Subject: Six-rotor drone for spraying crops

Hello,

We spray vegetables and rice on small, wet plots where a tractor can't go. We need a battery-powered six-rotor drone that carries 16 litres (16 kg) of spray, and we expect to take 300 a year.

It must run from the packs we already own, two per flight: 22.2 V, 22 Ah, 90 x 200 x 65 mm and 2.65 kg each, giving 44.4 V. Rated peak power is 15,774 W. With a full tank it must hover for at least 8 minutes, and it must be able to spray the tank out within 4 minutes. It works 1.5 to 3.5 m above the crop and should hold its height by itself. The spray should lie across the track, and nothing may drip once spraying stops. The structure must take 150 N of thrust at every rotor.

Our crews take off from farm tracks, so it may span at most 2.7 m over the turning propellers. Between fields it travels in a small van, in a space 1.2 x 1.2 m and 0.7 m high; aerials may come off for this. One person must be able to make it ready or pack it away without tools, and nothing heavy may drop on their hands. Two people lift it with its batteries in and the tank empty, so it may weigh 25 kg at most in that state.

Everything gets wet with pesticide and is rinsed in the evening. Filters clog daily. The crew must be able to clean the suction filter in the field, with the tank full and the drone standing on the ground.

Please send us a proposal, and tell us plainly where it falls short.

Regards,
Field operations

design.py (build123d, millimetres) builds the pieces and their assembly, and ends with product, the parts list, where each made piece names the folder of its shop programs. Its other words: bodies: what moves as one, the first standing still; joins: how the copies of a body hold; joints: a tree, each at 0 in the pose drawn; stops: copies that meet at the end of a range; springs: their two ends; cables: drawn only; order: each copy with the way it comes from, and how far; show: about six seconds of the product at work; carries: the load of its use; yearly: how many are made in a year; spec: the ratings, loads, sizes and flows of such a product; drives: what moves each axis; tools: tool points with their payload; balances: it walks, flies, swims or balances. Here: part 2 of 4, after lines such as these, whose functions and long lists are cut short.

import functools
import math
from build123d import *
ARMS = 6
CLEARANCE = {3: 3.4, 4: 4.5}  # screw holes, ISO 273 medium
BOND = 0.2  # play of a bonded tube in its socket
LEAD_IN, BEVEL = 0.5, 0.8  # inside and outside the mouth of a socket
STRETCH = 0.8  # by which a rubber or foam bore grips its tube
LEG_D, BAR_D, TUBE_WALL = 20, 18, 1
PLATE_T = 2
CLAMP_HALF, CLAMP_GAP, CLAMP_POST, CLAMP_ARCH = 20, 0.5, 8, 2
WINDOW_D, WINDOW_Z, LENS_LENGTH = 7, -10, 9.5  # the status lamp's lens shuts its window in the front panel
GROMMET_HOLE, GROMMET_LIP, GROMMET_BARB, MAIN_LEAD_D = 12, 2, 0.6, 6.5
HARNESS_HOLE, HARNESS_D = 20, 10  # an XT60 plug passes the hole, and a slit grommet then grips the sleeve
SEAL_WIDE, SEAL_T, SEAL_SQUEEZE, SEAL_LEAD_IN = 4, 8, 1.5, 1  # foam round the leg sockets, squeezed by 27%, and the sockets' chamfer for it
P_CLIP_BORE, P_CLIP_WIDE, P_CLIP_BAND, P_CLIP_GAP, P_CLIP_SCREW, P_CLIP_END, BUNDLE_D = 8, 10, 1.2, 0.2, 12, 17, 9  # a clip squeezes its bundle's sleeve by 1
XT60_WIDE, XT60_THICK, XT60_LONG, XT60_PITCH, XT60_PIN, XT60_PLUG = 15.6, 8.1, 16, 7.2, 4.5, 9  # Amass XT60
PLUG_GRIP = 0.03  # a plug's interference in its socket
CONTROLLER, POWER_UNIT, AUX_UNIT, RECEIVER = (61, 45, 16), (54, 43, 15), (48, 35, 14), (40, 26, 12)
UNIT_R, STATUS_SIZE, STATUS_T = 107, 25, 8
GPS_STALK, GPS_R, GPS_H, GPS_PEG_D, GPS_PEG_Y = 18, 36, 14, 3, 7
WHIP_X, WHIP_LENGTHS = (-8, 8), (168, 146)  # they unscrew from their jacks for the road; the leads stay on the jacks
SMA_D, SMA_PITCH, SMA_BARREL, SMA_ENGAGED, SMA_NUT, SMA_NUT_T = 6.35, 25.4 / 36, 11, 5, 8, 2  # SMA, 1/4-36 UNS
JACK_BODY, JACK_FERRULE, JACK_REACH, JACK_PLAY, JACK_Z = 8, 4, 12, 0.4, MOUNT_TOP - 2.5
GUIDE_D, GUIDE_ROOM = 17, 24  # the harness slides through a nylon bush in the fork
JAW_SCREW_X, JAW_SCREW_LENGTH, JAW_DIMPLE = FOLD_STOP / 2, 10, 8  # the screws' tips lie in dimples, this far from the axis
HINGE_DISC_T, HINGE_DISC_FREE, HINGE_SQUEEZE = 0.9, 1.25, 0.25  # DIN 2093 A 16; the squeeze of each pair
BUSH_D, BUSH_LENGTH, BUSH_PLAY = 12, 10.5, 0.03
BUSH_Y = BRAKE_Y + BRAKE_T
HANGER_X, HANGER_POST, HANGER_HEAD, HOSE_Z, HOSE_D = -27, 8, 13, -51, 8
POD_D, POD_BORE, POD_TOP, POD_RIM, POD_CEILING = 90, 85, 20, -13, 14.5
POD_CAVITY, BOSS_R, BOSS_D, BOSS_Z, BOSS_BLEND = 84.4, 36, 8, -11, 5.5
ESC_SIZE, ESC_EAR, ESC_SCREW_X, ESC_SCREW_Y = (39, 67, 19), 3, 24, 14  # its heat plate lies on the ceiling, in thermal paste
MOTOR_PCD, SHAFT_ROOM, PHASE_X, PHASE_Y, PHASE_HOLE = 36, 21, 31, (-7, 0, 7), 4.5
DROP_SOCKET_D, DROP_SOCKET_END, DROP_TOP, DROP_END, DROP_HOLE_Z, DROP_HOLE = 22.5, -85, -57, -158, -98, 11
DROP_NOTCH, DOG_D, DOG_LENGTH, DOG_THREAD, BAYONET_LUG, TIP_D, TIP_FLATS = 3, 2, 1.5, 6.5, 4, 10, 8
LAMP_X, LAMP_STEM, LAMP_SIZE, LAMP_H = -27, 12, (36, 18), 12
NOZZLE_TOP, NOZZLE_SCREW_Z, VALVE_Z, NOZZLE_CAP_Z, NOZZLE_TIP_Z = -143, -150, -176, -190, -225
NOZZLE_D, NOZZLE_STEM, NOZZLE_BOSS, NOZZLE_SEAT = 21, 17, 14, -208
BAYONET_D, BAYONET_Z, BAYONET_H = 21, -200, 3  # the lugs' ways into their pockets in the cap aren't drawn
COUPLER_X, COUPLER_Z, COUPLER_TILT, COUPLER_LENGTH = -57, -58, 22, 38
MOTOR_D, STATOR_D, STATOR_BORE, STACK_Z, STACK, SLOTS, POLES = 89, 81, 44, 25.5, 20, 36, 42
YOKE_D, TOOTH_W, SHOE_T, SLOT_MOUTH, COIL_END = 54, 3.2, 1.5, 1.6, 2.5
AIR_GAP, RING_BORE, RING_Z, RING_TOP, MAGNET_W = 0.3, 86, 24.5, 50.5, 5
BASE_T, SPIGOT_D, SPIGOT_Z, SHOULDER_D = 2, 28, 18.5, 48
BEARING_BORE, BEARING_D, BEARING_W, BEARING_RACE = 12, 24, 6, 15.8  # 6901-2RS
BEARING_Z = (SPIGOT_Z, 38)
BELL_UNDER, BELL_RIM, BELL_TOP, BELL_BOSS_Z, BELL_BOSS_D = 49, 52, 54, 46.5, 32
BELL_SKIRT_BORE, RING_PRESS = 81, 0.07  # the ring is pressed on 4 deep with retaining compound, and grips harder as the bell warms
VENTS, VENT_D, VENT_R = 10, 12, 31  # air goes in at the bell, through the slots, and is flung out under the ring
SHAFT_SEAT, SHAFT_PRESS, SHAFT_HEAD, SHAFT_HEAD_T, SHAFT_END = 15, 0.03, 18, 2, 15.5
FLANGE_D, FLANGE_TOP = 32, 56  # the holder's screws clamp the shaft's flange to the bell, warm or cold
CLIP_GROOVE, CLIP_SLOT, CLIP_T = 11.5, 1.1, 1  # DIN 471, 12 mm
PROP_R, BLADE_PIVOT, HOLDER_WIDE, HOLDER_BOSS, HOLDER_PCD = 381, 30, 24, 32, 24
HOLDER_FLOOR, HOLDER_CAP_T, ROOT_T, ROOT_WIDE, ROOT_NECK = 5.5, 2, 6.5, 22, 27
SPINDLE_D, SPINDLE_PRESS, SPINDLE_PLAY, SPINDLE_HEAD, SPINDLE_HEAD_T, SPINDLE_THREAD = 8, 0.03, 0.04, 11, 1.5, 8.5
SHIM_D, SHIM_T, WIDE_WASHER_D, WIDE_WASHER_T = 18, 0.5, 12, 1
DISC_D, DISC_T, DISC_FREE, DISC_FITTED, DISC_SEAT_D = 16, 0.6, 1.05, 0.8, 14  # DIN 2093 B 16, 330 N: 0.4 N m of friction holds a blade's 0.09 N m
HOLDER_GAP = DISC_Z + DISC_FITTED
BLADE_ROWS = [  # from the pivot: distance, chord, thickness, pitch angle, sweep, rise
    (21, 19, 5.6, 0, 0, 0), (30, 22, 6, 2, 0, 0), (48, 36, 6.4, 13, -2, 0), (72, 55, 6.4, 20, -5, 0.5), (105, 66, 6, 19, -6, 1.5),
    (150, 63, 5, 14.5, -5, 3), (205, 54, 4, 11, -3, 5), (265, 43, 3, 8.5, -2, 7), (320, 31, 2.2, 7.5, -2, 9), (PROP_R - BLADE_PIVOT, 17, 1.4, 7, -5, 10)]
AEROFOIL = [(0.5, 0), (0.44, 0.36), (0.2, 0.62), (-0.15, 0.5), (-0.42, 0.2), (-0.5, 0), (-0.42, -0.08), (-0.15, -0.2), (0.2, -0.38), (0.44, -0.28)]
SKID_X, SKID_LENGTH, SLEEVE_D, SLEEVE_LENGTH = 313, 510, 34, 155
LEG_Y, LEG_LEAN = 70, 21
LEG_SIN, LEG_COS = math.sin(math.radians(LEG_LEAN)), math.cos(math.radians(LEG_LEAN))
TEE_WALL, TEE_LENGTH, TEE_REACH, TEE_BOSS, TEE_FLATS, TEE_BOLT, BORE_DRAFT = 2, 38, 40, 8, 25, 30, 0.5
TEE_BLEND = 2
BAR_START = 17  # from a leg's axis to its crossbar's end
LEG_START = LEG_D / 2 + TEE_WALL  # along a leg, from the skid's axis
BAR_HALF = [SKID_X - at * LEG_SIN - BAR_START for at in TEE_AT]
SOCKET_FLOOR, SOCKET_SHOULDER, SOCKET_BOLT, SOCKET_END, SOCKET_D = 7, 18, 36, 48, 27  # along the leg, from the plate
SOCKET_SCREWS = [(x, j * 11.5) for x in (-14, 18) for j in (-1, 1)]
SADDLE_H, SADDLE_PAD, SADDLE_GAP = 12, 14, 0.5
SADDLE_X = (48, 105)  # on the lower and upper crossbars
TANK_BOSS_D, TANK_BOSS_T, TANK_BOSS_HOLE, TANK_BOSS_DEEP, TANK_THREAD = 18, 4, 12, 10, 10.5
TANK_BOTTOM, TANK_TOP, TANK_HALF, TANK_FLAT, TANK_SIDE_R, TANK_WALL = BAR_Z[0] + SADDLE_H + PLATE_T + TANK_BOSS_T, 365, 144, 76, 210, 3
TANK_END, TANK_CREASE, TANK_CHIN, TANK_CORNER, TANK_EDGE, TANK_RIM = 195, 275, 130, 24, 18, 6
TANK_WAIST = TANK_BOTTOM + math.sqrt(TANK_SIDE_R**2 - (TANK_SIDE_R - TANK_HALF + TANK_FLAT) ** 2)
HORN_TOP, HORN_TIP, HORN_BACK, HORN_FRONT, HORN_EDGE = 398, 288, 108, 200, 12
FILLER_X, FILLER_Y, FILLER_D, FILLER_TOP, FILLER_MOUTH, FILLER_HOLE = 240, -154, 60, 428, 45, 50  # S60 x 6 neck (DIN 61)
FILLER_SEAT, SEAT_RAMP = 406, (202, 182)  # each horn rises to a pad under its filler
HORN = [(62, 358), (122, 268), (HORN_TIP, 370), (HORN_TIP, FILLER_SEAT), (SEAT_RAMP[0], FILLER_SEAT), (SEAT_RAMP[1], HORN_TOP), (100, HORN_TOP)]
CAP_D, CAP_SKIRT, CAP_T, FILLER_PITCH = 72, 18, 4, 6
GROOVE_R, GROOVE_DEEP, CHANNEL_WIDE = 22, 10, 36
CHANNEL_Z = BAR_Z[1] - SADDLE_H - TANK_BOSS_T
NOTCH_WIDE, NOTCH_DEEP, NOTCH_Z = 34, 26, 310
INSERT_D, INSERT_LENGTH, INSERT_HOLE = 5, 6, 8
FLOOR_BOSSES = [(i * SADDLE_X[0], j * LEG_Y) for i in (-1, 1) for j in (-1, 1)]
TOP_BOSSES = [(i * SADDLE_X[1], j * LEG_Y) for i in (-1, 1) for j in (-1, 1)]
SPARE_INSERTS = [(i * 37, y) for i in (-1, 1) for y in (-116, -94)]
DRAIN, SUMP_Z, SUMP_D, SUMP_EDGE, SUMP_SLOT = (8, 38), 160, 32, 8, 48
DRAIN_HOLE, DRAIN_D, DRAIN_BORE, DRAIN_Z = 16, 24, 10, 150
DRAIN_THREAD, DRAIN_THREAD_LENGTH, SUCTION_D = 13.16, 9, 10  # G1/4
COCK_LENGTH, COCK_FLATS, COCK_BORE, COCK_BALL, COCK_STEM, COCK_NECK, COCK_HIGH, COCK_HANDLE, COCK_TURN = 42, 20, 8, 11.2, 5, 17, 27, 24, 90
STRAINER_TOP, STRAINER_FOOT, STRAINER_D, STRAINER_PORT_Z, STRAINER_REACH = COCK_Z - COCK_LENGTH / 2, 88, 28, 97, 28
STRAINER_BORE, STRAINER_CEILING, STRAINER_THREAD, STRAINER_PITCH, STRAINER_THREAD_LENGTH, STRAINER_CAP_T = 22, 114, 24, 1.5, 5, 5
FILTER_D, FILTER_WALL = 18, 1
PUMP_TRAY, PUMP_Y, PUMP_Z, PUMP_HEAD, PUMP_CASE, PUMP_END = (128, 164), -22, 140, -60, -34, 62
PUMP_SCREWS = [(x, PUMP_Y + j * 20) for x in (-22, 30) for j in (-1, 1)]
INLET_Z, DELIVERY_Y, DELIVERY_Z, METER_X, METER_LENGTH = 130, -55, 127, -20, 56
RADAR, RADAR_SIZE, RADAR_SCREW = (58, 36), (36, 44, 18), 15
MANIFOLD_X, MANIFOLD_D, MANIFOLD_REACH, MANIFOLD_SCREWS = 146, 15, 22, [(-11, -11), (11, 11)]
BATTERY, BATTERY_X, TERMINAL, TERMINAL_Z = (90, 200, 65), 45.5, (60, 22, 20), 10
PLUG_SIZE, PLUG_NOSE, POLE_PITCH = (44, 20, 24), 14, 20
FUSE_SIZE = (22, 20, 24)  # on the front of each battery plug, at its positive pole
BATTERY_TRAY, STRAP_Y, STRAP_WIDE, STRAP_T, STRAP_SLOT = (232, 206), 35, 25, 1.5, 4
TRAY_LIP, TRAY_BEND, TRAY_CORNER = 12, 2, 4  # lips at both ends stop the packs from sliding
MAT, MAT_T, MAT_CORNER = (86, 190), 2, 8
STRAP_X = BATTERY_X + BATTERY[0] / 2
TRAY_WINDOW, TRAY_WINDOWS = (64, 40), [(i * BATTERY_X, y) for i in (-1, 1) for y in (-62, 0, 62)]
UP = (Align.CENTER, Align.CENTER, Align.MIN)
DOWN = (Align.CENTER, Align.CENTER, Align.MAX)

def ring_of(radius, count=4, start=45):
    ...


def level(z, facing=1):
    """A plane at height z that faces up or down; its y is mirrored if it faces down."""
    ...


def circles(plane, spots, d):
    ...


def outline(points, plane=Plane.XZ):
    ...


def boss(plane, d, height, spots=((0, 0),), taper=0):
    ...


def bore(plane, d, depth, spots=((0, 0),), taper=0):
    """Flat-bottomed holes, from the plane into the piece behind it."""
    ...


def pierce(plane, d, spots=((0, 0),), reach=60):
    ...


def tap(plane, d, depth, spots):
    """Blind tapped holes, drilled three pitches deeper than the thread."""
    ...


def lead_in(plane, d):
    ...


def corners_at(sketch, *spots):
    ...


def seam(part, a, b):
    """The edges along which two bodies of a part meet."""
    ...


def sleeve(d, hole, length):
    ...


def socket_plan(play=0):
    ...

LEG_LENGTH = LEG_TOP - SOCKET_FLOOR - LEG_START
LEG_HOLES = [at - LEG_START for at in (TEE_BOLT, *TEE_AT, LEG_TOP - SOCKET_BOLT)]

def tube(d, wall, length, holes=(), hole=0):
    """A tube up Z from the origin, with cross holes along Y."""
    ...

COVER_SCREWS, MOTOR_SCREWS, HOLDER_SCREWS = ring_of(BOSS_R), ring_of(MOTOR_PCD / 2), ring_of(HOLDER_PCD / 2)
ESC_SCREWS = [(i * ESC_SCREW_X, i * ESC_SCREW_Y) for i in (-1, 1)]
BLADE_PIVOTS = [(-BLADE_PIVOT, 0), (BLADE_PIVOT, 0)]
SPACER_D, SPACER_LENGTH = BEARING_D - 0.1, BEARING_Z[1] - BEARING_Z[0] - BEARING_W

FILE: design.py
SHAFT_SPACER_BORE, SHAFT_SPACER_D, SHAFT_SPACER_RIB, SHAFT_SPACER_NECK = BEARING_BORE + 0.1, 15, SHAFT_ROOM - 0.6, 5.5


def make_shaft_spacer():
    """Backs the upper inner ring while the shaft is pressed in; until then its rib centres it in the outer spacer."""
    with BuildPart() as spacer:
        boss(Plane.XY, SHAFT_SPACER_D, SPACER_LENGTH)
        boss(level(SHAFT_SPACER_NECK), SHAFT_SPACER_RIB, SPACER_LENGTH - 2 * SHAFT_SPACER_NECK)
        pierce(Plane.XY, SHAFT_SPACER_BORE)
    return spacer.part


BELL_TOP_PROFILE = [(BELL_BOSS_D / 2 + 1, BELL_TOP), (BELL_BOSS_D / 2 + 6, BELL_RIM + 0.5), (MOTOR_D / 2 - 0.8, BELL_RIM), (MOTOR_D / 2, BELL_RIM - 0.8)]
BELL_SKIRT_PROFILE = [((RING_BORE + RING_PRESS) / 2 - 0.3, BELL_BOSS_Z), ((RING_BORE + RING_PRESS) / 2, BELL_BOSS_Z + 0.3), ((RING_BORE + RING_PRESS) / 2, RING_TOP), (MOTOR_D / 2, RING_TOP)]
BELL_VENTS = ring_of(VENT_R, VENTS, 0)
BELL_MOUTH = [(SHAFT_SEAT / 2 + 0.7, BELL_TOP), (SHAFT_SEAT / 2, BELL_TOP - 0.7)]


def make_bell():
    with BuildPart() as bell:
        revolve(outline([*BELL_MOUTH[::-1], *BELL_TOP_PROFILE, *BELL_SKIRT_PROFILE[::-1], (SHAFT_SEAT / 2, BELL_BOSS_Z)]), Axis.Z)
        with Locations((0, 0, BELL_BOSS_Z)):
            add(sleeve(BELL_SKIRT_BORE, BELL_BOSS_D, BELL_UNDER - BELL_BOSS_Z), mode=Mode.SUBTRACT)
        pierce(Plane.XY, VENT_D, BELL_VENTS)
        pierce(Plane.XY, 3, HOLDER_SCREWS)
    return bell.part


SHAFT_SHOULDER, SHAFT_TOP = BEARING_Z[1] + BEARING_W, FLANGE_TOP + SHAFT_HEAD_T
SHAFT_PROFILE = [(BEARING_BORE / 2 - LEAD_IN, SHAFT_END), (BEARING_BORE / 2, SHAFT_END + LEAD_IN), (BEARING_BORE / 2, SHAFT_SHOULDER),
                 (SHAFT_SEAT / 2 - 0.3, SHAFT_SHOULDER), ((SHAFT_SEAT + SHAFT_PRESS) / 2, SHAFT_SHOULDER + 1), ((SHAFT_SEAT + SHAFT_PRESS) / 2, BELL_TOP - LEAD_IN),
                 (SHAFT_SEAT / 2 + LEAD_IN, BELL_TOP), (FLANGE_D / 2, BELL_TOP)]
SHAFT_HEAD_PROFILE = [(SHAFT_HEAD / 2 - LEAD_IN, SHAFT_TOP), (SHAFT_HEAD / 2, SHAFT_TOP - LEAD_IN), (SHAFT_HEAD / 2, FLANGE_TOP), (FLANGE_D / 2, FLANGE_TOP)]


def make_shaft():
    with BuildPart() as shaft:
        revolve(outline([(0, SHAFT_END), *SHAFT_PROFILE, *SHAFT_HEAD_PROFILE[::-1], (0, SHAFT_TOP)]), Axis.Z)
        pierce(level(BELL_TOP), CLEARANCE[3], HOLDER_SCREWS)
        with Locations((0, 0, SPIGOT_Z - CLIP_SLOT)):
            add(sleeve(SHAFT_SEAT, CLIP_GROOVE, CLIP_SLOT), mode=Mode.SUBTRACT)
    return shaft.part


@functools.cache
def make_stator_core():
    with BuildPart() as core:
        with BuildSketch(level(STACK_Z)):
            Circle(STATOR_D / 2)
            Circle(STATOR_D / 2 - SHOE_T, mode=Mode.SUBTRACT)
            with PolarLocations(STATOR_D / 2, SLOTS, 180 / SLOTS):
                Rectangle(4 * SHOE_T, SLOT_MOUTH, mode=Mode.SUBTRACT)
            with PolarLocations((STATOR_D + YOKE_D) / 4 - 1, SLOTS):
                Rectangle((STATOR_D - YOKE_D) / 2, TOOTH_W)
            Circle(YOKE_D / 2)
            Circle(STATOR_BORE / 2, mode=Mode.SUBTRACT)
        extrude(amount=STACK)
    return core.part


def make_winding():
    """Thirty-six coils round the teeth, joined by their crossovers at the yoke."""
    with BuildPart() as winding:
        with BuildSketch(level(STACK_Z - COIL_END)):
            Circle(STATOR_D / 2 - SHOE_T - 0.5)
            Circle(YOKE_D / 2 + 0.5, mode=Mode.SUBTRACT)
            with PolarLocations(STATOR_D / 2, SLOTS, 180 / SLOTS):
                Rectangle(STATOR_D - YOKE_D - 5, 0.5, mode=Mode.SUBTRACT)
        extrude(amount=STACK + 2 * COIL_END)
        add(make_stator_core(), mode=Mode.SUBTRACT)
    return winding.part


def make_magnet_ring():
    inside = STATOR_D / 2 + AIR_GAP
    with BuildPart() as ring:
        with Locations((0, 0, RING_Z)):
            add(sleeve(MOTOR_D, RING_BORE, RING_TOP - RING_Z))
        with BuildSketch(level(STACK_Z)):
            with PolarLocations(inside, POLES):
                Rectangle(RING_BORE / 2 - inside + 0.5, MAGNET_W, align=(Align.MIN, Align.CENTER))
        extrude(amount=STACK)
    return ring.part


def make_inner_ring():
    return sleeve(BEARING_RACE, BEARING_BORE, BEARING_W)


def make_outer_ring():
    with BuildPart() as ring:
        add(sleeve(BEARING_D, BEARING_RACE + 0.2, BEARING_W))
        for z, way in ((0, -1), (BEARING_W, 1)):
            bore(level(z, way), SHAFT_ROOM - 0.5, 0.3)  # the seals lie below the faces
    return ring.part


def make_circlip():
    inner, lug, back, gap, wide = CLIP_GROOVE / 2, 3.3, 1.8, 3.3, 3.4
    with BuildPart() as clip:
        with BuildSketch():
            with Locations((0, 0.2 * back)):
                Circle(inner + 0.8 * back)
            with Locations((0, -0.6 * inner)):
                Rectangle(gap + 2 * wide, inner + lug, align=(Align.CENTER, Align.MAX))
            Circle(inner + lug, mode=Mode.INTERSECT)
            Circle(inner, mode=Mode.SUBTRACT)
            Rectangle(gap, inner + 2 * lug, align=(Align.CENTER, Align.MAX), mode=Mode.SUBTRACT)
        extrude(amount=CLIP_T)
    return clip.part


# ================================================================ Propeller
def holder_plan():
    with BuildSketch() as plan:
        SlotCenterToCenter(2 * BLADE_PIVOT, HOLDER_WIDE)
        Circle(HOLDER_BOSS / 2)
        fillet([v for v in plan.vertices() if abs(v.X) < HOLDER_BOSS / 2], 10)
    return plan.sketch


def make_holder():
    with BuildPart() as holder:
        extrude(holder_plan(), amount=HOLDER_FLOOR)
        boss(Plane.XY, HOLDER_BOSS, HOLDER_FLOOR + HOLDER_GAP)
        pierce(Plane.XY, SHAFT_HEAD + 0.05)  # centres on the shaft's head
        pierce(Plane.XY, CLEARANCE[3], HOLDER_SCREWS)
        pierce(Plane.XY, SPINDLE_D, BLADE_PIVOTS)
    return holder.part


def make_holder_cap():
    with BuildPart() as cap:
        extrude(holder_plan(), amount=HOLDER_CAP_T)
        pierce(Plane.XY, CLEARANCE[3], HOLDER_SCREWS)
        pierce(Plane.XY, SPINDLE_D, BLADE_PIVOTS)
    return cap.part


SPINDLE_TOP = HOLDER_GAP + HOLDER_CAP_T
SPINDLE_PROFILE = [((SPINDLE_D - SPINDLE_PLAY) / 2 - LEAD_IN, SPINDLE_TOP), ((SPINDLE_D - SPINDLE_PLAY) / 2, SPINDLE_TOP - LEAD_IN), ((SPINDLE_D - SPINDLE_PLAY) / 2, 0),
                   ((SPINDLE_D + SPINDLE_PRESS) / 2, -LEAD_IN), ((SPINDLE_D + SPINDLE_PRESS) / 2, -HOLDER_FLOOR), (SPINDLE_HEAD / 2, -HOLDER_FLOOR),
                   (SPINDLE_HEAD / 2, -HOLDER_FLOOR - SPINDLE_HEAD_T)]


def make_spindle():
    """Pressed up through the holder and borne in the cap, it takes a blade's 2.9 kN in double shear; its screw only holds the cap down."""
    with BuildPart() as spindle:
        revolve(outline([(0, SPINDLE_TOP), *SPINDLE_PROFILE, (0, SPINDLE_PROFILE[-1][1])]), Axis.Z)
        tap(level(SPINDLE_TOP), 4, SPINDLE_THREAD, [(0, 0)])
    return spindle.part


def make_blade_shim():
    return sleeve(SHIM_D, SPINDLE_D + 0.2, SHIM_T)


def disc_spring(thick, free):
    """A disc spring that stands on its inner edge; drawn free, it reaches into what it presses by as much as it is squeezed."""
    inside, cone = SPINDLE_D / 2 + 0.1, free - thick
    with BuildPart() as disc:
        revolve(outline([(inside, 0), (DISC_D / 2, cone), (DISC_D / 2, free), (inside, thick)]), Axis.Z)
    return disc.part


def make_blade_spring():
    return disc_spring(DISC_T, DISC_FREE)


def make_hinge_spring():
    return disc_spring(HINGE_DISC_T, HINGE_DISC_FREE)


@functools.cache
def make_left_blade():
    """A blade for a rotor that turns anticlockwise, seen from above."""
    with BuildPart() as blade:
        for x, chord, thick, angle, sweep, rise in BLADE_ROWS:
            with BuildSketch(Plane((x, sweep, rise), x_dir=(0, 1, 0), z_dir=(1, 0, 0)).rotated((angle, 0, 0))):
                with BuildLine():
                    Spline(*[(u * chord, (v - 0.12) * thick) for u, v in AEROFOIL], periodic=True)
                make_face()
        loft()
        with BuildSketch() as root:
            Circle(ROOT_WIDE / 2)
            Rectangle(ROOT_NECK, ROOT_WIDE, align=(Align.MIN, Align.CENTER))
        extrude(amount=ROOT_T / 2, both=True)
        pierce(Plane.XY, SPINDLE_D + 0.1)
    return blade.part


def make_right_blade():
    with BuildPart() as blade:
        add(make_left_blade().mirror(Plane.XZ))
    return blade.part


# ================================================================ Landing gear
def make_leg():
    with BuildPart() as leg:
        add(tube(LEG_D, TUBE_WALL, LEG_LENGTH, LEG_HOLES[1:], CLEARANCE[3]))
        pierce(Plane.YZ, CLEARANCE[3], [(0, LEG_HOLES[0])])  # the skid tee's bolt lies across the others
    return leg.part


def saddle_holes(n):
    return [BAR_HALF[n] + i * SADDLE_X[n] for i in (-1, 1)]


def tee_holes(n):
    return [TEE_BOLT - BAR_START, 2 * BAR_HALF[n] + BAR_START - TEE_BOLT]


def crossbar(n):
    with BuildPart() as bar:
        add(tube(BAR_D, TUBE_WALL, 2 * BAR_HALF[n], saddle_holes(n), CLEARANCE[4]))
        pierce(Plane.YZ, CLEARANCE[3], [(0, z) for z in tee_holes(n)])
    return bar.part


def make_lower_bar():
    return crossbar(0)


def make_upper_bar():
    return crossbar(1)


def make_skid():
    return tube(LEG_D, TUBE_WALL, SKID_LENGTH)


def make_skid_sleeve():
    return sleeve(SLEEVE_D, LEG_D - STRETCH, SLEEVE_LENGTH)


def skid_tee_bores(past=0):
    """The run's two ends and the branch, which widen toward their mouths and reach that far past them."""
    bores = []
    for plane, end in ((level(0), TEE_LENGTH / 2), (level(0, -1), TEE_LENGTH / 2), (Plane.ZY, TEE_REACH)):
        with BuildPart() as core:
            boss(plane, LEG_D + BOND, end + past, taper=-BORE_DRAFT)
            if plane == Plane.ZY:
                Cylinder(LEG_START, TEE_LENGTH, mode=Mode.SUBTRACT)
        bores.append(core.part)
    return bores


def make_skid_tee():
    """Bonded to a skid; the leg is bolted into its branch."""
    with BuildPart() as tee:
        Cylinder(LEG_START, TEE_LENGTH)
        boss(Plane.ZY, 2 * LEG_START - 0.2, TEE_REACH)
        fillet(tee.edges().filter_by(GeomType.BSPLINE), TEE_BLEND)
        for side in (Plane.XZ, -Plane.XZ):
            boss(side.shift_origin((-TEE_BOLT, 0, 0)), TEE_BOSS, TEE_FLATS / 2, taper=1)
        add(skid_tee_bores(), mode=Mode.SUBTRACT)
        pierce(Plane.XZ, CLEARANCE[3], [(-TEE_BOLT, 0)])
    return tee.part


BRANCH = Plane((0, 0, 0), x_dir=(0, 1, 0), z_dir=(-LEG_COS, 0, LEG_SIN))  # toward a crossbar, with the leg along Z
TEE_BOLTS = [(0, 0), (-TEE_BOLT * LEG_COS, TEE_BOLT * LEG_SIN)]


def tee_seats():
    """Where leg and crossbar lie in a pair of tee shells."""
    with BuildPart() as seats:
        Cylinder(LEG_D / 2, 3 * TEE_LENGTH)
        boss(BRANCH, BAR_D, 2 * TEE_REACH)
    return seats.part


def make_left_tee():
    """One of two shells that are bolted round a leg and a crossbar."""
    with BuildPart() as shell:
        Cylinder(LEG_START, TEE_LENGTH + 2)
        boss(BRANCH, BAR_D + 2 * TEE_WALL, TEE_REACH + 1)
        fillet(shell.edges().filter_by(GeomType.BSPLINE), TEE_BLEND)
        boss(Plane.XZ, TEE_BOSS, TEE_FLATS / 2, TEE_BOLTS, taper=1)
        with BuildSketch(Plane.XZ.offset(SADDLE_GAP)):
            Rectangle(2 * LEG_START + 2, TEE_LENGTH)
            Rectangle(TEE_REACH, 2 * LEG_START, rotation=-LEG_LEAN, align=(Align.MAX, Align.CENTER))
        extrude(amount=TEE_FLATS / 2, taper=1, mode=Mode.INTERSECT)
        add(tee_seats(), mode=Mode.SUBTRACT)
        pierce(Plane.XZ, CLEARANCE[3], TEE_BOLTS)
    return shell.part


def make_right_tee():
    with BuildPart() as shell:
        add(make_left_tee().mirror(Plane.XZ))
    return shell.part


def down_leg(distance):
    """The plane square to a leg, that far below the hub plate, facing down the leg."""
    return Plane((distance * LEG_SIN, 0, -distance * LEG_COS), x_dir=(0, 1, 0), z_dir=(LEG_SIN, 0, -LEG_COS))


def socket_section():
    with BuildSketch() as section:
        Circle(SOCKET_D / 2)
        Rectangle(TEE_FLATS, SOCKET_D, mode=Mode.INTERSECT)
    return section.sketch


SOCKET_THREAD = 7.5


def make_leg_socket():
    with BuildPart() as socket:
        extrude(socket_plan(), amount=-SOCKET_END)
        chamfer(socket.faces().sort_by(Axis.Z)[-1].edges(), SEAL_LEAD_IN)
        split(bisect_by=down_leg(SOCKET_SHOULDER), keep=Keep.BOTTOM)
        extrude(down_leg(SOCKET_SHOULDER) * socket_section(), amount=SOCKET_END - SOCKET_SHOULDER)
        bore(down_leg(SOCKET_END), LEG_D + BOND, SOCKET_END - SOCKET_FLOOR)
        lead_in(down_leg(SOCKET_END), LEG_D + BOND)
        tap(Plane.XY, 4, SOCKET_THREAD, SOCKET_SCREWS)
        pierce(Plane.XZ, CLEARANCE[3], [(SOCKET_BOLT * LEG_SIN, -SOCKET_BOLT * LEG_COS)])
    return socket.part


def make_saddle():
    """Half a clamp round a crossbar, with a flat for a tray or a screw head."""
    outside = BAR_D / 2 + TEE_WALL
    with BuildPart() as saddle:
        with BuildSketch(Plane.YZ):
            Circle(outside)
            Trapezoid(SADDLE_PAD + 2, SADDLE_H, 85, align=(Align.CENTER, Align.MIN))
            Circle(BAR_D / 2, mode=Mode.SUBTRACT)
        extrude(amount=SADDLE_PAD, both=True)
        with BuildSketch(level(SADDLE_GAP)):
            Rectangle(SADDLE_PAD, 3 * outside)
        extrude(amount=SADDLE_H, taper=1, mode=Mode.INTERSECT)
        pierce(Plane.XY, CLEARANCE[4])
    return saddle.part


# ================================================================ Tank and trays
def tank_trunk(inset):
    with BuildPart() as trunk:
        with BuildSketch(Plane.XZ) as section:
            with BuildLine():
                Polyline((-TANK_HALF, TANK_WAIST), (-TANK_HALF, TANK_TOP), (TANK_HALF, TANK_TOP), (TANK_HALF, TANK_WAIST))
                RadiusArc((TANK_HALF, TANK_WAIST), (TANK_FLAT, TANK_BOTTOM), TANK_SIDE_R)
                Line((TANK_FLAT, TANK_BOTTOM), (-TANK_FLAT, TANK_BOTTOM))
                RadiusArc((-TANK_FLAT, TANK_BOTTOM), (-TANK_HALF, TANK_WAIST), TANK_SIDE_R)
            make_face()
            fillet(section.vertices().group_by(Axis.Y)[0] + section.vertices().group_by(Axis.Y)[-1], TANK_CORNER)
            offset(amount=-inset)
        extrude(amount=TANK_END + TANK_CORNER, both=True)
        chin = TANK_CHIN - TANK_CORNER * (TANK_END - TANK_CHIN) / (TANK_CREASE - TANK_BOTTOM)
        side = [(chin, TANK_BOTTOM - TANK_CORNER), (TANK_END, TANK_CREASE), (TANK_END, HORN_TOP)]
        with BuildSketch(Plane.YZ) as section:
            Polygon(*side, *[(-y, z) for y, z in side[::-1]], align=None)
            fillet(section.vertices().group_by(Axis.Y)[1], TANK_CORNER)
            offset(amount=-inset)
        extrude(amount=TANK_END, both=True, mode=Mode.INTERSECT)
        ends = [e for e in trunk.edges() if abs(e.center().Y) > TANK_CHIN / 2]
        fillet([e for e in ends if not (e.bounding_box().size.X > TANK_HALF and abs(e.center().Z - TANK_CREASE) < TANK_CORNER)], TANK_EDGE - inset)
    return trunk.part


def horn_profile(inset=0):
    with BuildSketch() as profile:
        Polygon(*HORN, align=None)
        fillet(profile.vertices(), HORN_EDGE + 2)
        offset(amount=-inset)
    return profile.sketch


def tank_horn(inset):
    """The right-hand horn, which carries a filler."""
    with BuildPart() as horn:
        extrude(Plane.XZ.offset(HORN_BACK + inset) * horn_profile(inset), amount=HORN_FRONT - HORN_BACK - 2 * inset)
        fillet(horn.faces().filter_by(Axis.Y).edges(), HORN_EDGE - inset)
    return horn.part


def tank_notch(inset):
    with BuildPart() as notch:
        with Locations((0, -TANK_END, NOTCH_Z - inset)):
            Box(NOTCH_WIDE + 2 * inset, 2 * (NOTCH_DEEP + inset), HORN_TOP - NOTCH_Z + TANK_CORNER, align=UP)
        fillet(notch.edges(), 6 + inset)
    return notch.part


def tank_groove(inset):
    """The stiffening groove down the right side, on the middle plane."""
    path = TANK_SIDE_R + GROOVE_R - GROOVE_DEEP
    centre = TANK_HALF - TANK_SIDE_R
    with BuildPart() as groove:
        section = circles(level(TANK_WAIST), [(centre + path, 0)], 2 * (GROOVE_R + inset))
        revolve(section, Axis((centre, 0, TANK_WAIST), (0, 1, 0)), 70)
        extrude(section, amount=HORN_TOP - TANK_WAIST)
    return groove.part


def tank_channels(inset):
    """Where the upper crossbars pass over the tank."""
    with BuildPart() as channels:
        with BuildSketch(Plane.YZ):
            with Locations((-LEG_Y, CHANNEL_Z - inset), (LEG_Y, CHANNEL_Z - inset)):
                RectangleRounded(CHANNEL_WIDE + 2 * inset, CHANNEL_WIDE, 8 + inset, align=(Align.CENTER, Align.MIN))
        extrude(amount=TANK_END, both=True)
    return channels.solids()


def tank_sump(inset):
    """A cone of 45 degrees under the floor, round the outlet."""
    r, high = SUMP_D / 2, 2 * (TANK_BOTTOM - SUMP_Z)
    with BuildPart() as sump:
        with BuildSketch(Plane.XZ) as section:
            Polygon((-r, SUMP_Z), (r, SUMP_Z), (r + high, SUMP_Z + high), (-r - high, SUMP_Z + high), align=None)
            fillet(section.vertices().group_by(Axis.Y)[0], SUMP_EDGE)
            offset(amount=-inset)
            split(bisect_by=Plane.YZ)
        revolve(axis=Axis.Z)
    return Pos(*DRAIN) * sump.part


@functools.cache
def tank_body(inset):
    """The tank's outside, or its inside at that depth."""
    horn, groove = tank_horn(inset), tank_groove(inset)
    grooves = [Pos(0, j * LEG_Y) * side for j in (-1, 1) for side in (groove, groove.mirror(Plane.YZ))]
    with BuildPart() as body:
        add(tank_trunk(inset))
        for hollows in ([tank_notch(inset)], grooves, tank_channels(inset)):
            before = body.part
            add(hollows, mode=Mode.SUBTRACT)
            fillet([edge for hollow in hollows for edge in seam(body, hollow, before)], TANK_RIM - inset)
        trunk = body.part
        for bulge in (horn, horn.mirror(Plane.YZ), tank_sump(inset)):
            add(bulge)
            fillet(seam(body, bulge, trunk), 2 + inset)
        with BuildSketch(Plane.XZ) as pin:
            RectangleRounded(INSERT_D + 2 * inset, 2 * (INSERT_HOLE + inset), inset + 0.3)
            split(bisect_by=Plane.YZ)
        dimple = Solid.revolve(pin.sketch.face(), 360, Axis.Z)
        with Locations(*[(x, y, TANK_BOTTOM) for x, y in SPARE_INSERTS]):
            add(dimple, mode=Mode.SUBTRACT)
    return body.part


FILLERS = [(FILLER_X, FILLER_Y), (-FILLER_X, FILLER_Y)]


def make_tank():
    with BuildPart() as tank:
        add(tank_body(0))
        add(tank_body(TANK_WALL), mode=Mode.SUBTRACT)
        pierce(level(FILLER_SEAT), FILLER_HOLE, FILLERS, reach=2 * TANK_WALL)
        pierce(level(SUMP_Z), DRAIN_HOLE, [DRAIN], reach=2 * TANK_WALL)
        pierce(level(TANK_BOTTOM), TANK_BOSS_HOLE, FLOOR_BOSSES, reach=2 * TANK_WALL)
        pierce(level(CHANNEL_Z), TANK_BOSS_HOLE, TOP_BOSSES, reach=2 * TANK_WALL)
    return tank.part


RADAR_SCREWS = [(RADAR[0], RADAR[1] + j * RADAR_SCREW) for j in (-1, 1)]


def make_pump_tray():
    """Slotted round the tank's sump: with its four screws out it slides off to the right, pump and all."""
    with BuildPart() as tray:
        with BuildSketch() as plan:
            RectangleRounded(*PUMP_TRAY, 10)
            with Locations((DRAIN[0] - PUMP_TRAY[0] / 2, DRAIN[1])):
                SlotCenterToCenter(PUMP_TRAY[0], SUMP_SLOT, mode=Mode.SUBTRACT)
            fillet(corners_at(plan, *[(-PUMP_TRAY[0] / 2, DRAIN[1] + j * SUMP_SLOT / 2) for j in (-1, 1)]), 4)
        extrude(amount=PLATE_T)
        pierce(Plane.XY, CLEARANCE[4], FLOOR_BOSSES + PUMP_SCREWS)
        pierce(Plane.XY, CLEARANCE[3], RADAR_SCREWS)
    return tray.part


def tray_cutouts():
    with BuildSketch() as cutouts:
        with Locations(*TRAY_WINDOWS):
            RectangleRounded(*TRAY_WINDOW, 8)
        with GridLocations(2 * STRAP_X + STRAP_T, 2 * STRAP_Y, 2, 2):
            SlotCenterToCenter(STRAP_WIDE, STRAP_SLOT, rotation=90)
        with Locations(*TOP_BOSSES):
            Circle(CLEARANCE[4] / 2)
    return cutouts.sketch


def make_battery_tray():
    wide, long = BATTERY_TRAY
    with BuildPart() as tray:
        with BuildSketch(Plane.YZ):
            with Locations((0, TRAY_LIP)):
                RectangleRounded(long, 2 * TRAY_LIP, TRAY_BEND + PLATE_T)
                RectangleRounded(long - 2 * PLATE_T, 2 * (TRAY_LIP - PLATE_T), TRAY_BEND, mode=Mode.SUBTRACT)
        extrude(amount=wide / 2, both=True)
        with BuildSketch(Plane.XZ):
            RectangleRounded(wide, 2 * TRAY_LIP, TRAY_CORNER)
        extrude(amount=long, both=True, mode=Mode.INTERSECT)
        extrude(tray_cutouts(), amount=PLATE_T, mode=Mode.SUBTRACT)
    return tray.part


def make_battery_mat():
    with BuildPart() as mat:
        with BuildSketch():
            RectangleRounded(*MAT, MAT_CORNER)
        extrude(amount=MAT_T)
    return mat.part

# ================================================================ Bought units
def make_esc():
    with BuildPart() as esc:
        with BuildSketch(level(POD_CEILING)):
            RectangleRounded(*ESC_SIZE[:2], 3)
        extrude(amount=-ESC_SIZE[2])
        with BuildSketch(level(POD_CEILING)):
            with Locations(*[(x / 2, y) for x, y in ESC_SCREWS]):
                SlotCenterToCenter(ESC_SCREW_X, BOSS_D)
        extrude(amount=-ESC_EAR)
        pierce(Plane.XY, CLEARANCE[3], ESC_SCREWS)
    return esc.part


LAMP_BACK = 7


def make_lamp():
    """An oblong lens that lies across the arm."""
    with BuildPart() as lamp:
        with BuildSketch(level(0, -1)):
            SlotOverall(*LAMP_SIZE, rotation=90)
        extrude(amount=LAMP_H, taper=6)
        fillet(lamp.faces().sort_by(Axis.Z)[0].edges(), LAMP_H / 2)
        boss(Plane.XY, LAMP_STEM, LAMP_BACK)
    return lamp.part


HOSE_SEAT = DROP_END - 8  # the 6 mm hose ends here, in the body's push-in port


def bayonet_lugs():
    with BuildSketch(level(BAYONET_Z)) as lugs:
        with PolarLocations(0, ARMS):
            Rectangle(BAYONET_D / 2, BAYONET_LUG, align=(Align.MIN, Align.CENTER))
    return lugs.sketch


def tip_section():
    with BuildSketch(level(NOZZLE_SEAT)) as section:
        Circle(TIP_D / 2)
        Rectangle(TIP_D, TIP_FLATS, mode=Mode.INTERSECT)
    return section.sketch


def make_nozzle_body():
    """Socket for the drop tube, hose port, and the diaphragm check valve that stops drips."""
    valve = Plane.YZ.shift_origin((0, 0, VALVE_Z))
    with BuildPart() as body:
        boss(level(NOZZLE_TOP, -1), NOZZLE_D, NOZZLE_TOP - HOSE_SEAT)
        boss(level(NOZZLE_TOP, -1), NOZZLE_STEM, NOZZLE_TOP - NOZZLE_SEAT)
        extrude(bayonet_lugs(), amount=BAYONET_H)
        boss(valve, 16, 13)
        boss(valve.offset(12), 26, 14)
        with BuildSketch(valve.offset(12)):
            with PolarLocations(13, 8):
                Circle(1.6)
        extrude(amount=14)
        boss(valve.offset(26), 15, 12, taper=4)
        screw = Plane((-NOZZLE_BOSS, 0, NOZZLE_SCREW_Z), z_dir=(-1, 0, 0))
        boss(screw, 8, -NOZZLE_BOSS / 2)
        bore(level(NOZZLE_TOP), BAR_D + BOND, NOZZLE_TOP - DROP_END)
        bore(level(DROP_END), 6, DROP_END - HOSE_SEAT)
        bore(level(DROP_END), 4, DROP_END - NOZZLE_SEAT)
        bore(screw, 3, NOZZLE_BOSS)
    return body.part


def make_nozzle_cap():
    with BuildPart() as cap:
        revolve(outline([(NOZZLE_STEM / 2, NOZZLE_CAP_Z), (11, NOZZLE_CAP_Z), (12.5, NOZZLE_CAP_Z - 4), (12.5, NOZZLE_SEAT - 2), (10, NOZZLE_SEAT - 4), (9.5, NOZZLE_TIP_Z + 6),
                         (8, NOZZLE_TIP_Z + 4), (0, NOZZLE_TIP_Z + 4), (0, NOZZLE_SEAT - 2), (7.5, NOZZLE_SEAT - 2), (7.5, NOZZLE_SEAT), (NOZZLE_STEM / 2, NOZZLE_SEAT)]), Axis.Z)
        extrude(bayonet_lugs(), amount=BAYONET_H, mode=Mode.SUBTRACT)
        extrude(tip_section(), amount=NOZZLE_TIP_Z - NOZZLE_SEAT, mode=Mode.SUBTRACT)
        with Locations((0, 0, NOZZLE_CAP_Z - 4)):
            with PolarLocations(13.5, 2):
                Box(4, 4, 16, align=DOWN)  # finger wings
    return cap.part


def make_nozzle_tip():
    """Its slit, and so its fan, lies along X."""
    with BuildPart() as tip:
        boss(level(NOZZLE_SEAT, -1), 15, 2)
        extrude(tip_section(), amount=NOZZLE_TIP_Z - NOZZLE_SEAT)
        bore(level(NOZZLE_SEAT), 4, NOZZLE_SEAT - NOZZLE_TIP_Z - 3)
        pierce(level(NOZZLE_TIP_Z), 1.2, reach=4)
        extrude(outline([(-1, NOZZLE_TIP_Z), (1, NOZZLE_TIP_Z), (0, NOZZLE_TIP_Z + 2)], Plane.YZ), amount=TIP_D, both=True, mode=Mode.SUBTRACT)
    return tip.part


PORT_DEPTH = 8


def make_coupler():
    """Push-in reducer along Z, from the 8 mm hose below to the 6 mm hose above."""
    h = COUPLER_LENGTH / 2
    with BuildPart() as coupler:
        revolve(outline([(4, -h), (7, -h), (7, 2 - h), (5.5, 2 - h), (5.5, 3 - h), (7, 3 - h), (7, -4), (5, -1), (5, 1), (6, 4), (6, h - 3), (4.5, h - 3), (4.5, h - 2),
                         (6, h - 2), (6, h), (3, h), (3, h - PORT_DEPTH), (2, h - PORT_DEPTH), (2, PORT_DEPTH - h), (4, PORT_DEPTH - h)]), Axis.Z)
    return coupler.part


def hose_cross(fed):
    """Four 8 mm push-in ports under a screw flange; fed: a fifth below."""
    ways = [(1, 0, 0), (0, 1, 0), (-1, 0, 0), (0, -1, 0)] + [(0, 0, -1)] * fed
    ports = [Plane((0, 0, -MANIFOLD_D / 2 - 1), z_dir=way) for way in ways]
    with BuildPart() as cross:
        with BuildSketch():
            RectangleRounded(2 * MANIFOLD_D, 2 * MANIFOLD_D, 4)
        extrude(amount=-3)
        boss(level(0, -1), MANIFOLD_D + 3, MANIFOLD_D + 2)
        for port in ports:
            boss(port, MANIFOLD_D - 1, MANIFOLD_REACH)
        bore(level(-4), HOSE_D + 2, MANIFOLD_D - 6)
        for port in ports:
            bore(port.offset(MANIFOLD_REACH), HOSE_D, PORT_DEPTH)
            bore(port.offset(MANIFOLD_REACH), HOSE_D - 2, MANIFOLD_REACH - 2)
        pierce(Plane.XY, CLEARANCE[3], MANIFOLD_SCREWS, reach=3)
    return cross.part


def make_manifold():
    return hose_cross(True)


def make_hose_cross():
    return hose_cross(False)


def make_filler_neck():
    """A spin-weld neck; its mouth lies on z = 0."""
    seat = FILLER_SEAT - FILLER_TOP
    with BuildPart() as neck:
        boss(level(seat), FILLER_D, -seat)
        boss(level(seat), FILLER_D + 6, 3)
        boss(level(seat), FILLER_HOLE, -TANK_WALL)
        pierce(Plane.XY, FILLER_MOUTH)
    return neck.part


def make_filler_cap():
    with BuildPart() as cap:
        boss(level(-CAP_SKIRT), CAP_D - 2, CAP_SKIRT + CAP_T)
        fillet(cap.edges().sort_by(Axis.Z)[-1], 2)
        with BuildSketch(level(-CAP_SKIRT)):
            with PolarLocations(CAP_D / 2 - 2, 12):
                Circle(2.5)
        extrude(amount=CAP_SKIRT + 1)
        bore(Plane.XY, FILLER_D, CAP_SKIRT)
        pierce(Plane.XY, 1.5)  # vent
    return cap.part


def make_drain():
    """A spin-weld fitting, flush with the sump's floor."""
    with BuildPart() as drain:
        boss(level(DRAIN_Z), DRAIN_D, SUMP_Z - DRAIN_Z)
        boss(level(SUMP_Z), DRAIN_HOLE, TANK_WALL)
        pierce(level(SUMP_Z), DRAIN_BORE)
        bore(level(DRAIN_Z, -1), DRAIN_THREAD, DRAIN_THREAD_LENGTH + 1)
    return drain.part


def hexagon(z, flats, height):
    with BuildSketch(level(z)) as sketch:
        RegularPolygon(flats / 2, 6, major_radius=False, rotation=30)
    extrude(sketch.sketch, amount=height)


COCK_DOG, COCK_DOG_DEEP = 60, 2  # the handle's dog, in degrees, runs in a recess of the neck that ends its quarter turn


def cock_sector(start, angle):
    section = outline([(COCK_NECK - COCK_DOG_DEEP, 0), (COCK_NECK + 1, 0), (COCK_NECK + 1, COCK_STEM), (COCK_NECK - COCK_DOG_DEEP, COCK_STEM)])
    with BuildPart() as sector:
        revolve(section.rotate(Axis.X, start), Axis.X, angle)
    return sector.part


def make_cock_body():
    """About its ball, with the male end up and the stem along X."""
    end, shoulder = COCK_LENGTH / 2, COCK_LENGTH / 2 - DRAIN_THREAD_LENGTH
    with BuildPart() as body:
        boss(level(-end), COCK_FLATS - 1, end + shoulder)
        hexagon(-end, COCK_FLATS, DRAIN_THREAD_LENGTH + 2)
        hexagon(shoulder, COCK_FLATS, -5)
        boss(level(shoulder), DRAIN_THREAD, DRAIN_THREAD_LENGTH)
        boss(Plane.YZ, 2 * COCK_STEM, COCK_NECK)
        add(cock_sector(0, COCK_DOG + COCK_TURN), mode=Mode.SUBTRACT)
        pierce(Plane.XY, COCK_BORE)
        bore(level(-end, -1), DRAIN_THREAD, DRAIN_THREAD_LENGTH)
        Sphere(COCK_BALL / 2 + 0.05, mode=Mode.SUBTRACT)
        bore(Plane.YZ.offset(COCK_NECK), COCK_STEM + 0.1, COCK_NECK)
    return body.part


def make_cock_handle():
    """Ball, stem and T handle, drawn open."""
    under = COCK_NECK + 0.3
    with BuildPart() as handle:
        Sphere(COCK_BALL / 2)
        boss(Plane.YZ, COCK_STEM, under)
        pierce(Plane.XY, COCK_BORE)
        add(Pos(0.1, 0, 0) * cock_sector(0, COCK_DOG))
        with BuildSketch(Plane.YZ.offset(under)):
            Circle(COCK_STEM)
            SlotOverall(COCK_HANDLE, 5.5, rotation=90)
        extrude(amount=COCK_HIGH - under)
        fillet(handle.faces().sort_by(Axis.X)[-1].edges(), 0.8)
    return handle.part


def make_strainer_body():
    """Liquid comes down into the filter, passes out through it, and leaves by a push-in port at the side."""
    port = Plane((0, 0, STRAINER_PORT_Z), z_dir=(-1, 0, 0))
    with BuildPart() as body:
        boss(level(STRAINER_FOOT), STRAINER_D, STRAINER_TOP - STRAINER_FOOT)
        chamfer(body.edges().sort_by(Axis.Z)[-1], 2)
        boss(level(STRAINER_TOP), DRAIN_THREAD, DRAIN_THREAD_LENGTH)
        boss(port, SUCTION_D + 7, STRAINER_REACH)
        bore(level(STRAINER_FOOT, -1), STRAINER_BORE, STRAINER_CEILING - STRAINER_FOOT)
        bore(level(STRAINER_FOOT, -1), STRAINER_THREAD, STRAINER_THREAD_LENGTH)
        pierce(level(STRAINER_TOP), COCK_BORE)
        bore(port.offset(STRAINER_REACH), 7, STRAINER_REACH)
        bore(port.offset(STRAINER_REACH), SUCTION_D, PORT_DEPTH)
    return body.part


def make_strainer_cap():
    # Its O-ring isn't drawn
    with BuildPart() as cap:
        boss(level(STRAINER_FOOT, -1), STRAINER_D - 1, STRAINER_CAP_T)
        boss(level(STRAINER_FOOT, -1), 2.5, STRAINER_CAP_T, ring_of(STRAINER_D / 2 - 1, 12))  # finger ribs
        boss(level(STRAINER_FOOT), STRAINER_THREAD, STRAINER_THREAD_LENGTH)
        bore(level(STRAINER_FOOT + STRAINER_THREAD_LENGTH), FILTER_D, STRAINER_THREAD_LENGTH)
    return cap.part


def make_filter():
    """A cage that stands in the strainer's cap, seats on its ceiling, and comes out with the cap and the dirt inside it."""
    # The 50 mesh gauze over its windows isn't drawn
    with BuildPart() as cage:
        with Locations((0, 0, STRAINER_FOOT)):
            add(sleeve(FILTER_D, FILTER_D - 2 * FILTER_WALL, STRAINER_CEILING - STRAINER_FOOT))
        with BuildSketch(level(STRAINER_CEILING - 2 * FILTER_WALL)):
            with PolarLocations(0, 2, 0, 180):
                Rectangle(2 * FILTER_D, FILTER_D / 2 + FILTER_WALL)
        extrude(amount=STRAINER_FOOT + STRAINER_THREAD_LENGTH + 2 * FILTER_WALL - STRAINER_CEILING, mode=Mode.SUBTRACT)
    return cage.part


def make_boss_insert():
    """The brass insert that is moulded into a tank boss; the tank's skin lies on z = 0."""
    with BuildPart() as insert:
        boss(level(TANK_BOSS_T, -1), WIDE_WASHER_D, 1)
        boss(level(TANK_BOSS_T, -1), 7, TANK_BOSS_T + TANK_BOSS_DEEP - 2)
        bore(level(TANK_BOSS_T), 4, TANK_THREAD)
    return insert.part


def make_tank_boss():
    with BuildPart() as body:
        boss(Plane.XY, TANK_BOSS_D, TANK_BOSS_T - 1)
        boss(Plane.XY, TANK_BOSS_HOLE, -TANK_BOSS_DEEP)
        bore(level(TANK_BOSS_T), 7, TANK_BOSS_T + TANK_BOSS_DEEP - 2)
    return body.part


PUMP_TOP, PUMP_THREAD, PUMP_ROTOR_D, PUMP_SHAFT_D = TANK_BOTTOM - TANK_BOSS_T - PLATE_T, 7, 22, 6
PUMP_AXIS = Plane.YZ.shift_origin((0, PUMP_Y, PUMP_Z))


def make_pump_case():
    """Valve head, crank case and motor can under one foot."""
    inlet = Plane((PUMP_HEAD, PUMP_Y, INLET_Z), z_dir=(-1, 0, 0))
    delivery = Plane((METER_X, DELIVERY_Y, DELIVERY_Z), z_dir=(1, 0, 0))
    with BuildPart() as case:
        with BuildSketch(PUMP_AXIS.offset(PUMP_HEAD)):
            RectangleRounded(48, 46, 8)
        extrude(amount=-PUMP_HEAD)
        boss(PUMP_AXIS, 42, PUMP_END)
        with Locations((4, PUMP_Y, PUMP_TOP)):
            Box(64, 50, PUMP_THREAD + 1, align=DOWN)
        boss(delivery, 20, -20)
        bore(PUMP_AXIS.offset(PUMP_END - 6), PUMP_ROTOR_D + 1, PUMP_END - 10)
        bore(PUMP_AXIS.offset(-4), 28, -4 - PUMP_CASE - 6)
        bore(PUMP_AXIS.offset(PUMP_END), PUMP_SHAFT_D + 0.05, PUMP_END - PUMP_CASE)
        bore(inlet, SUCTION_D, PORT_DEPTH)
        bore(delivery, DRAIN_THREAD, DRAIN_THREAD_LENGTH + 1)
        bore(level(PUMP_TOP), 4, PUMP_THREAD, PUMP_SCREWS)
    return case.part


def make_pump_rotor():
    with BuildPart() as rotor:
        boss(PUMP_AXIS.offset(PUMP_CASE + 0.1), PUMP_SHAFT_D, PUMP_END - PUMP_CASE - 0.2)
        boss(PUMP_AXIS.offset(4.1), PUMP_ROTOR_D, PUMP_END - 10.2)
        boss(PUMP_AXIS.offset(PUMP_CASE + 12), 20, 12, [(2, 0)])  # the eccentric that works the diaphragm
    return rotor.part


def make_flow_meter():
    with BuildPart() as meter:
        boss(Plane.YZ, DRAIN_THREAD, -DRAIN_THREAD_LENGTH)
        boss(Plane.YZ, 16, METER_LENGTH)
        boss(Plane.YZ.offset(2 - METER_X), 24, METER_LENGTH / 2 - 4)
        bore(Plane.YZ.offset(METER_LENGTH), 6, METER_LENGTH + DRAIN_THREAD_LENGTH)
        bore(Plane.YZ.offset(METER_LENGTH), HOSE_D, PORT_DEPTH)
    return meter.part


def cased(size, corner=4):
    """A cased electronic unit that stands on z = 0."""
    with BuildPart() as unit:
        with BuildSketch():
            RectangleRounded(*size[:2], corner)
        extrude(amount=size[2])
        chamfer(unit.edges().group_by(Axis.Z)[-1], 1)
    return unit.part


def ported(size, ports):
    """A cased unit with keyed sockets (x, y, wide, deep) let into its edges."""
    with BuildPart() as unit:
        add(cased(size))
        for x, y, wide, deep in ports:
            with Locations((x, y, size[2] / 2)):
                Box(wide, deep, 6, mode=Mode.SUBTRACT)
    return unit.part


def make_controller():
    return ported(CONTROLLER, [(i * CONTROLLER[0] / 2, 0, 4, 32) for i in (-1, 1)] + [(0, j * CONTROLLER[1] / 2, 36, 4) for j in (-1, 1)])


def make_power_unit():
    return ported(POWER_UNIT, [(0, POWER_UNIT[1] / 2, 40, 4)])


def make_aux_unit():
    return ported(AUX_UNIT, [(0, AUX_UNIT[1] / 2, 36, 4)])


def make_receiver():
    return ported(RECEIVER, [(0, RECEIVER[1] / 2, 24, 4)])


def make_status_lamp():
    with BuildPart() as unit:
        with BuildSketch(Plane.XZ):
            RectangleRounded(STATUS_SIZE, STATUS_SIZE, 2, align=(Align.CENTER, Align.MIN))
        extrude(amount=-STATUS_T)
        boss(Plane.XZ, WINDOW_D + 2, LENS_LENGTH, [(0, WINDOW_Z + CLAMP_HALF)])
    return unit.part


def make_gps():
    """Satellite antenna and compass, a rounded triangle on a stalk; a peg under its foot fixes its heading."""
    with BuildPart() as gps:
        boss(Plane.XY, 10, GPS_STALK)
        boss(Plane.XY, 2 * (GPS_PEG_Y + GPS_PEG_D), 2)
        boss(Plane.XY, GPS_PEG_D, -PLATE_T, [(0, GPS_PEG_Y)])
        tips = ring_of(GPS_R, 3, -90)
        with BuildSketch(level(GPS_STALK)) as plan:
            with BuildLine():
                for a, b in zip(tips, tips[1:] + tips[:1]):
                    RadiusArc(a, b, -2 * GPS_R)
            make_face()
            fillet(plan.vertices(), 10)
        extrude(amount=GPS_H)
        fillet(gps.edges().group_by(Axis.Z)[-1], 8)
        bore(level(0, -1), 3, 8)
    return gps.part


def make_radar():
    with BuildPart() as radar:
        add(cased(RADAR_SIZE))
        bore(level(0, -1), 3, 6, [(0, -RADAR_SCREW), (0, RADAR_SCREW)])
    return radar.part


def make_aerial_jack():
    """Its shoulder lies on z = 0; the lead is crimped into the ferrule along Y."""
    with BuildPart() as jack:
        Box(JACK_BODY, JACK_BODY, JACK_BODY, align=DOWN)
        boss(Plane.XY, SMA_D, SMA_BARREL)
        boss(Plane((0, 0, -JACK_BODY / 2), z_dir=(0, 1, 0)), JACK_FERRULE, JACK_REACH)
        bore(level(SMA_BARREL), 4.6, 2)
    return jack.part


def make_jack_nut():
    with BuildPart() as nut:
        hexagon(0, SMA_NUT, SMA_NUT_T)
        pierce(Plane.XY, SMA_D)
    return nut.part


def whip(length):
    with BuildPart() as part:
        revolve(outline([(0, 0), (5.5, 0), (5.5, 0.4 * length), (4.5, 0.6 * length), (3, 0.7 * length), (2.5, length - 1), (1.5, length), (0, length)]), Axis.Z)
        bore(level(0, -1), SMA_D, SMA_ENGAGED)
    return part.part


def make_long_whip():
    return whip(WHIP_LENGTHS[0])


def make_short_whip():
    return whip(WHIP_LENGTHS[1])


def keyed(wide, thick, inset):
    """A two-pole connector's section; two clipped corners let it in one way only."""
    with BuildSketch() as section:
        Rectangle(wide - 2 * inset, thick - 2 * inset)
        chamfer(section.vertices().group_by(Axis.X)[0], 0.3 * thick - inset / 2)
    return section.sketch


def xt60_section(inset=0):
    return keyed(XT60_WIDE, XT60_THICK, inset)


def make_xt60_socket():
    with BuildPart() as socket:
        extrude(xt60_section(), amount=XT60_LONG)
        extrude(Pos(0, 0, XT60_LONG) * xt60_section(1), amount=-7, mode=Mode.SUBTRACT)
    return socket.part


def make_xt60_plug():
    with BuildPart() as plug:
        extrude(xt60_section(), amount=XT60_PLUG)
        extrude(xt60_section(1 - PLUG_GRIP / 2), amount=-7)
    return plug.part


TERMINAL_Y = -(BATTERY[1] + TERMINAL[1]) / 2


def make_battery():
    with BuildPart() as battery:
        Box(*BATTERY, align=UP)
        fillet(battery.edges().filter_by(Axis.Y), 3)
        with Locations((0, TERMINAL_Y, TERMINAL_Z)):
            Box(*TERMINAL, align=UP)
        extrude(Pos(0, TERMINAL_Y, TERMINAL_Z + TERMINAL[2]) * keyed(*PLUG_SIZE[:2], 2), amount=-PLUG_NOSE, mode=Mode.SUBTRACT)
    return battery.part


def make_battery_plug():
    """Both poles of one pack in one shrouded, keyed plug."""
    with BuildPart() as plug:
        extrude(keyed(*PLUG_SIZE[:2], 0), amount=PLUG_SIZE[2])
        extrude(keyed(*PLUG_SIZE[:2], 2 - PLUG_GRIP / 2), amount=-PLUG_NOSE)
    return plug.part


def make_pack_fuse():
    # Fuse and holder are drawn as one
    return cased(FUSE_SIZE, 2)


def make_strap():
    """Round both packs and the tray under them."""
    height = BATTERY[2] + MAT_T + PLATE_T
    with BuildPart() as strap:
        with BuildSketch(Plane.XZ):
            with Locations((0, BATTERY[2] - height / 2)):
                RectangleRounded(2 * (STRAP_X + STRAP_T), height + 2 * STRAP_T, 2 * STRAP_T)
                RectangleRounded(2 * STRAP_X, height, STRAP_T, mode=Mode.SUBTRACT)
        extrude(amount=STRAP_WIDE / 2, both=True)
    return strap.part


def grommet(hole, cable):
    with BuildPart() as ring:
        boss(level(-GROMMET_LIP), hole + GROMMET_LIP, GROMMET_LIP)
        fillet(ring.edges().filter_by(GeomType.CIRCLE), 0.4 * GROMMET_LIP)
        boss(Plane.XY, hole, PLATE_T)
        boss(level(PLATE_T), hole + 2 * GROMMET_BARB, GROMMET_LIP, taper=25)
        pierce(Plane.XY, cable)
        fillet(ring.edges().filter_by(GeomType.CIRCLE).filter_by(lambda e: e.radius < cable / 2 + 0.1), 0.2 * GROMMET_LIP)
    return ring.part


def make_grommet():
    return grommet(GROMMET_HOLE, MAIN_LEAD_D)


def make_harness_grommet():
    return grommet(HARNESS_HOLE, HARNESS_D)


def make_harness_guide():
    """A slit snap bush with a flared mouth; the panel's face lies on z = 0."""
    r, seat = GUIDE_D / 2, HARNESS_HOLE / 2
    with BuildPart() as guide:
        with BuildSketch(Plane.XZ) as section:
            Polygon((r, -GROMMET_LIP), (seat + 1.5, -GROMMET_LIP), (seat + 1.5, 0), (seat, 0), (seat, PLATE_T), (seat + GROMMET_BARB / 2, PLATE_T),
                    (seat - 0.5, PLATE_T + GROMMET_LIP), (r, PLATE_T + GROMMET_LIP), align=None)
            fillet(corners_at(section, (r, -GROMMET_LIP)), GROMMET_LIP)
        revolve(axis=Axis.Z, revolution_arc=340)
    return guide.part


def make_lead_clip():
    """A P-clip, closed; the leads run along Y, and its legs lie on z = 0."""
    outside, legs = P_CLIP_BORE / 2 + P_CLIP_BAND, 2 * P_CLIP_BAND + P_CLIP_GAP
    with BuildPart() as clip:
        with BuildSketch(Plane.XZ):
            Rectangle(P_CLIP_END, legs, align=(Align.MIN, Align.MIN))
            with Locations((0, outside)):
                Circle(outside)
                Circle(P_CLIP_BORE / 2, mode=Mode.SUBTRACT)
            with Locations((0, P_CLIP_BAND)):
                Rectangle(P_CLIP_END, P_CLIP_GAP, align=(Align.MIN, Align.MIN), mode=Mode.SUBTRACT)
        extrude(amount=P_CLIP_WIDE / 2, both=True)
        fillet(clip.edges().filter_by(Axis.Z).group_by(Axis.X)[-1], 0.4 * P_CLIP_WIDE)
        pierce(Plane.XY, 4.4, [(P_CLIP_SCREW, 0)])
    return clip.part


def make_skid_plug():
    with BuildPart() as plug:
        boss(Plane.XY, LEG_D, 3)
        fillet(plug.edges().sort_by(Axis.Z)[-1], 1.5)
        boss(Plane.XY, LEG_D - 4.4, -11)
        for z in (2.4, 4.8, 7.2, 9.6):
            boss(level(-z), LEG_D - 2 * TUBE_WALL + 0.1, 0.9)  # the ribs, as the tube bends them
        bore(Plane.XY, LEG_D - 6.8, 11)
    return plug.part


# ================================================================ Standard parts
KEY = {3: 2, 4: 2.5}


def key_socket(z, flats, depth):
    with BuildSketch(level(z)) as sketch:
        RegularPolygon(flats / 2, 6, major_radius=False)
    extrude(sketch.sketch, amount=-depth, mode=Mode.SUBTRACT)


@functools.cache
def make_button_screw(d, length):
    """ISO 7380"""
    r, k = 0.95 * d, 0.55 * d
    with BuildPart() as screw:
        with BuildSketch(Plane.XZ):
            with BuildLine():
                Polyline((0.4 * d, k), (0, k), (0, -length), (0.4 * d, -length), (d / 2, 0.1 * d - length), (d / 2, 0), (r, 0), (r, 0.15 * k))
                RadiusArc((r, 0.15 * k), (0.4 * d, k), -1.1 * d)
            make_face()
        revolve(axis=Axis.Z)
        key_socket(k, KEY[d], 0.6 * k)
    return screw.part


def make_cap_screw(d, length):
    """ISO 4762"""
    with BuildPart() as screw:
        boss(Plane.XY, 1.5 * d + 1, d)
        boss(Plane.XY, d, -length)
        key_socket(d, KEY[d] + 0.5, 0.55 * d)
    return screw.part


def make_set_screw():
    """ISO 4026"""
    with BuildPart() as screw:
        boss(Plane.XY, 3, -JAW_SCREW_LENGTH)
        chamfer(screw.edges().sort_by(Axis.Z)[0], 0.35)
        key_socket(0, 1.5, 2)
    return screw.part


def make_nozzle_screw():
    """ISO 4028; its shoulder, on z = 0, clamps the tube that its dog pins."""
    with BuildPart() as screw:
        boss(Plane.XY, 3, DOG_THREAD)
        boss(Plane.XY, DOG_D, -DOG_LENGTH)
        key_socket(DOG_THREAD, 1.5, 2)
    return screw.part


HINGE_SHOULDER, HINGE_THREAD, HINGE_HEAD, HINGE_HEAD_T, HINGE_WASHER_T = 40, 11, 13, 5.5, 1.6
HINGE_PAIR = HINGE_DISC_FREE + HINGE_DISC_T  # the height of two nested discs
HINGE_RIM_Y = BUSH_Y + BUSH_LENGTH + HINGE_PAIR - HINGE_SQUEEZE  # where the two pairs' rims meet
HINGE_END_Y = HINGE_RIM_Y + HINGE_PAIR - HINGE_SQUEEZE - HINGE_SHOULDER  # the shoulder ends inside the cheek, so the nut can take up wear
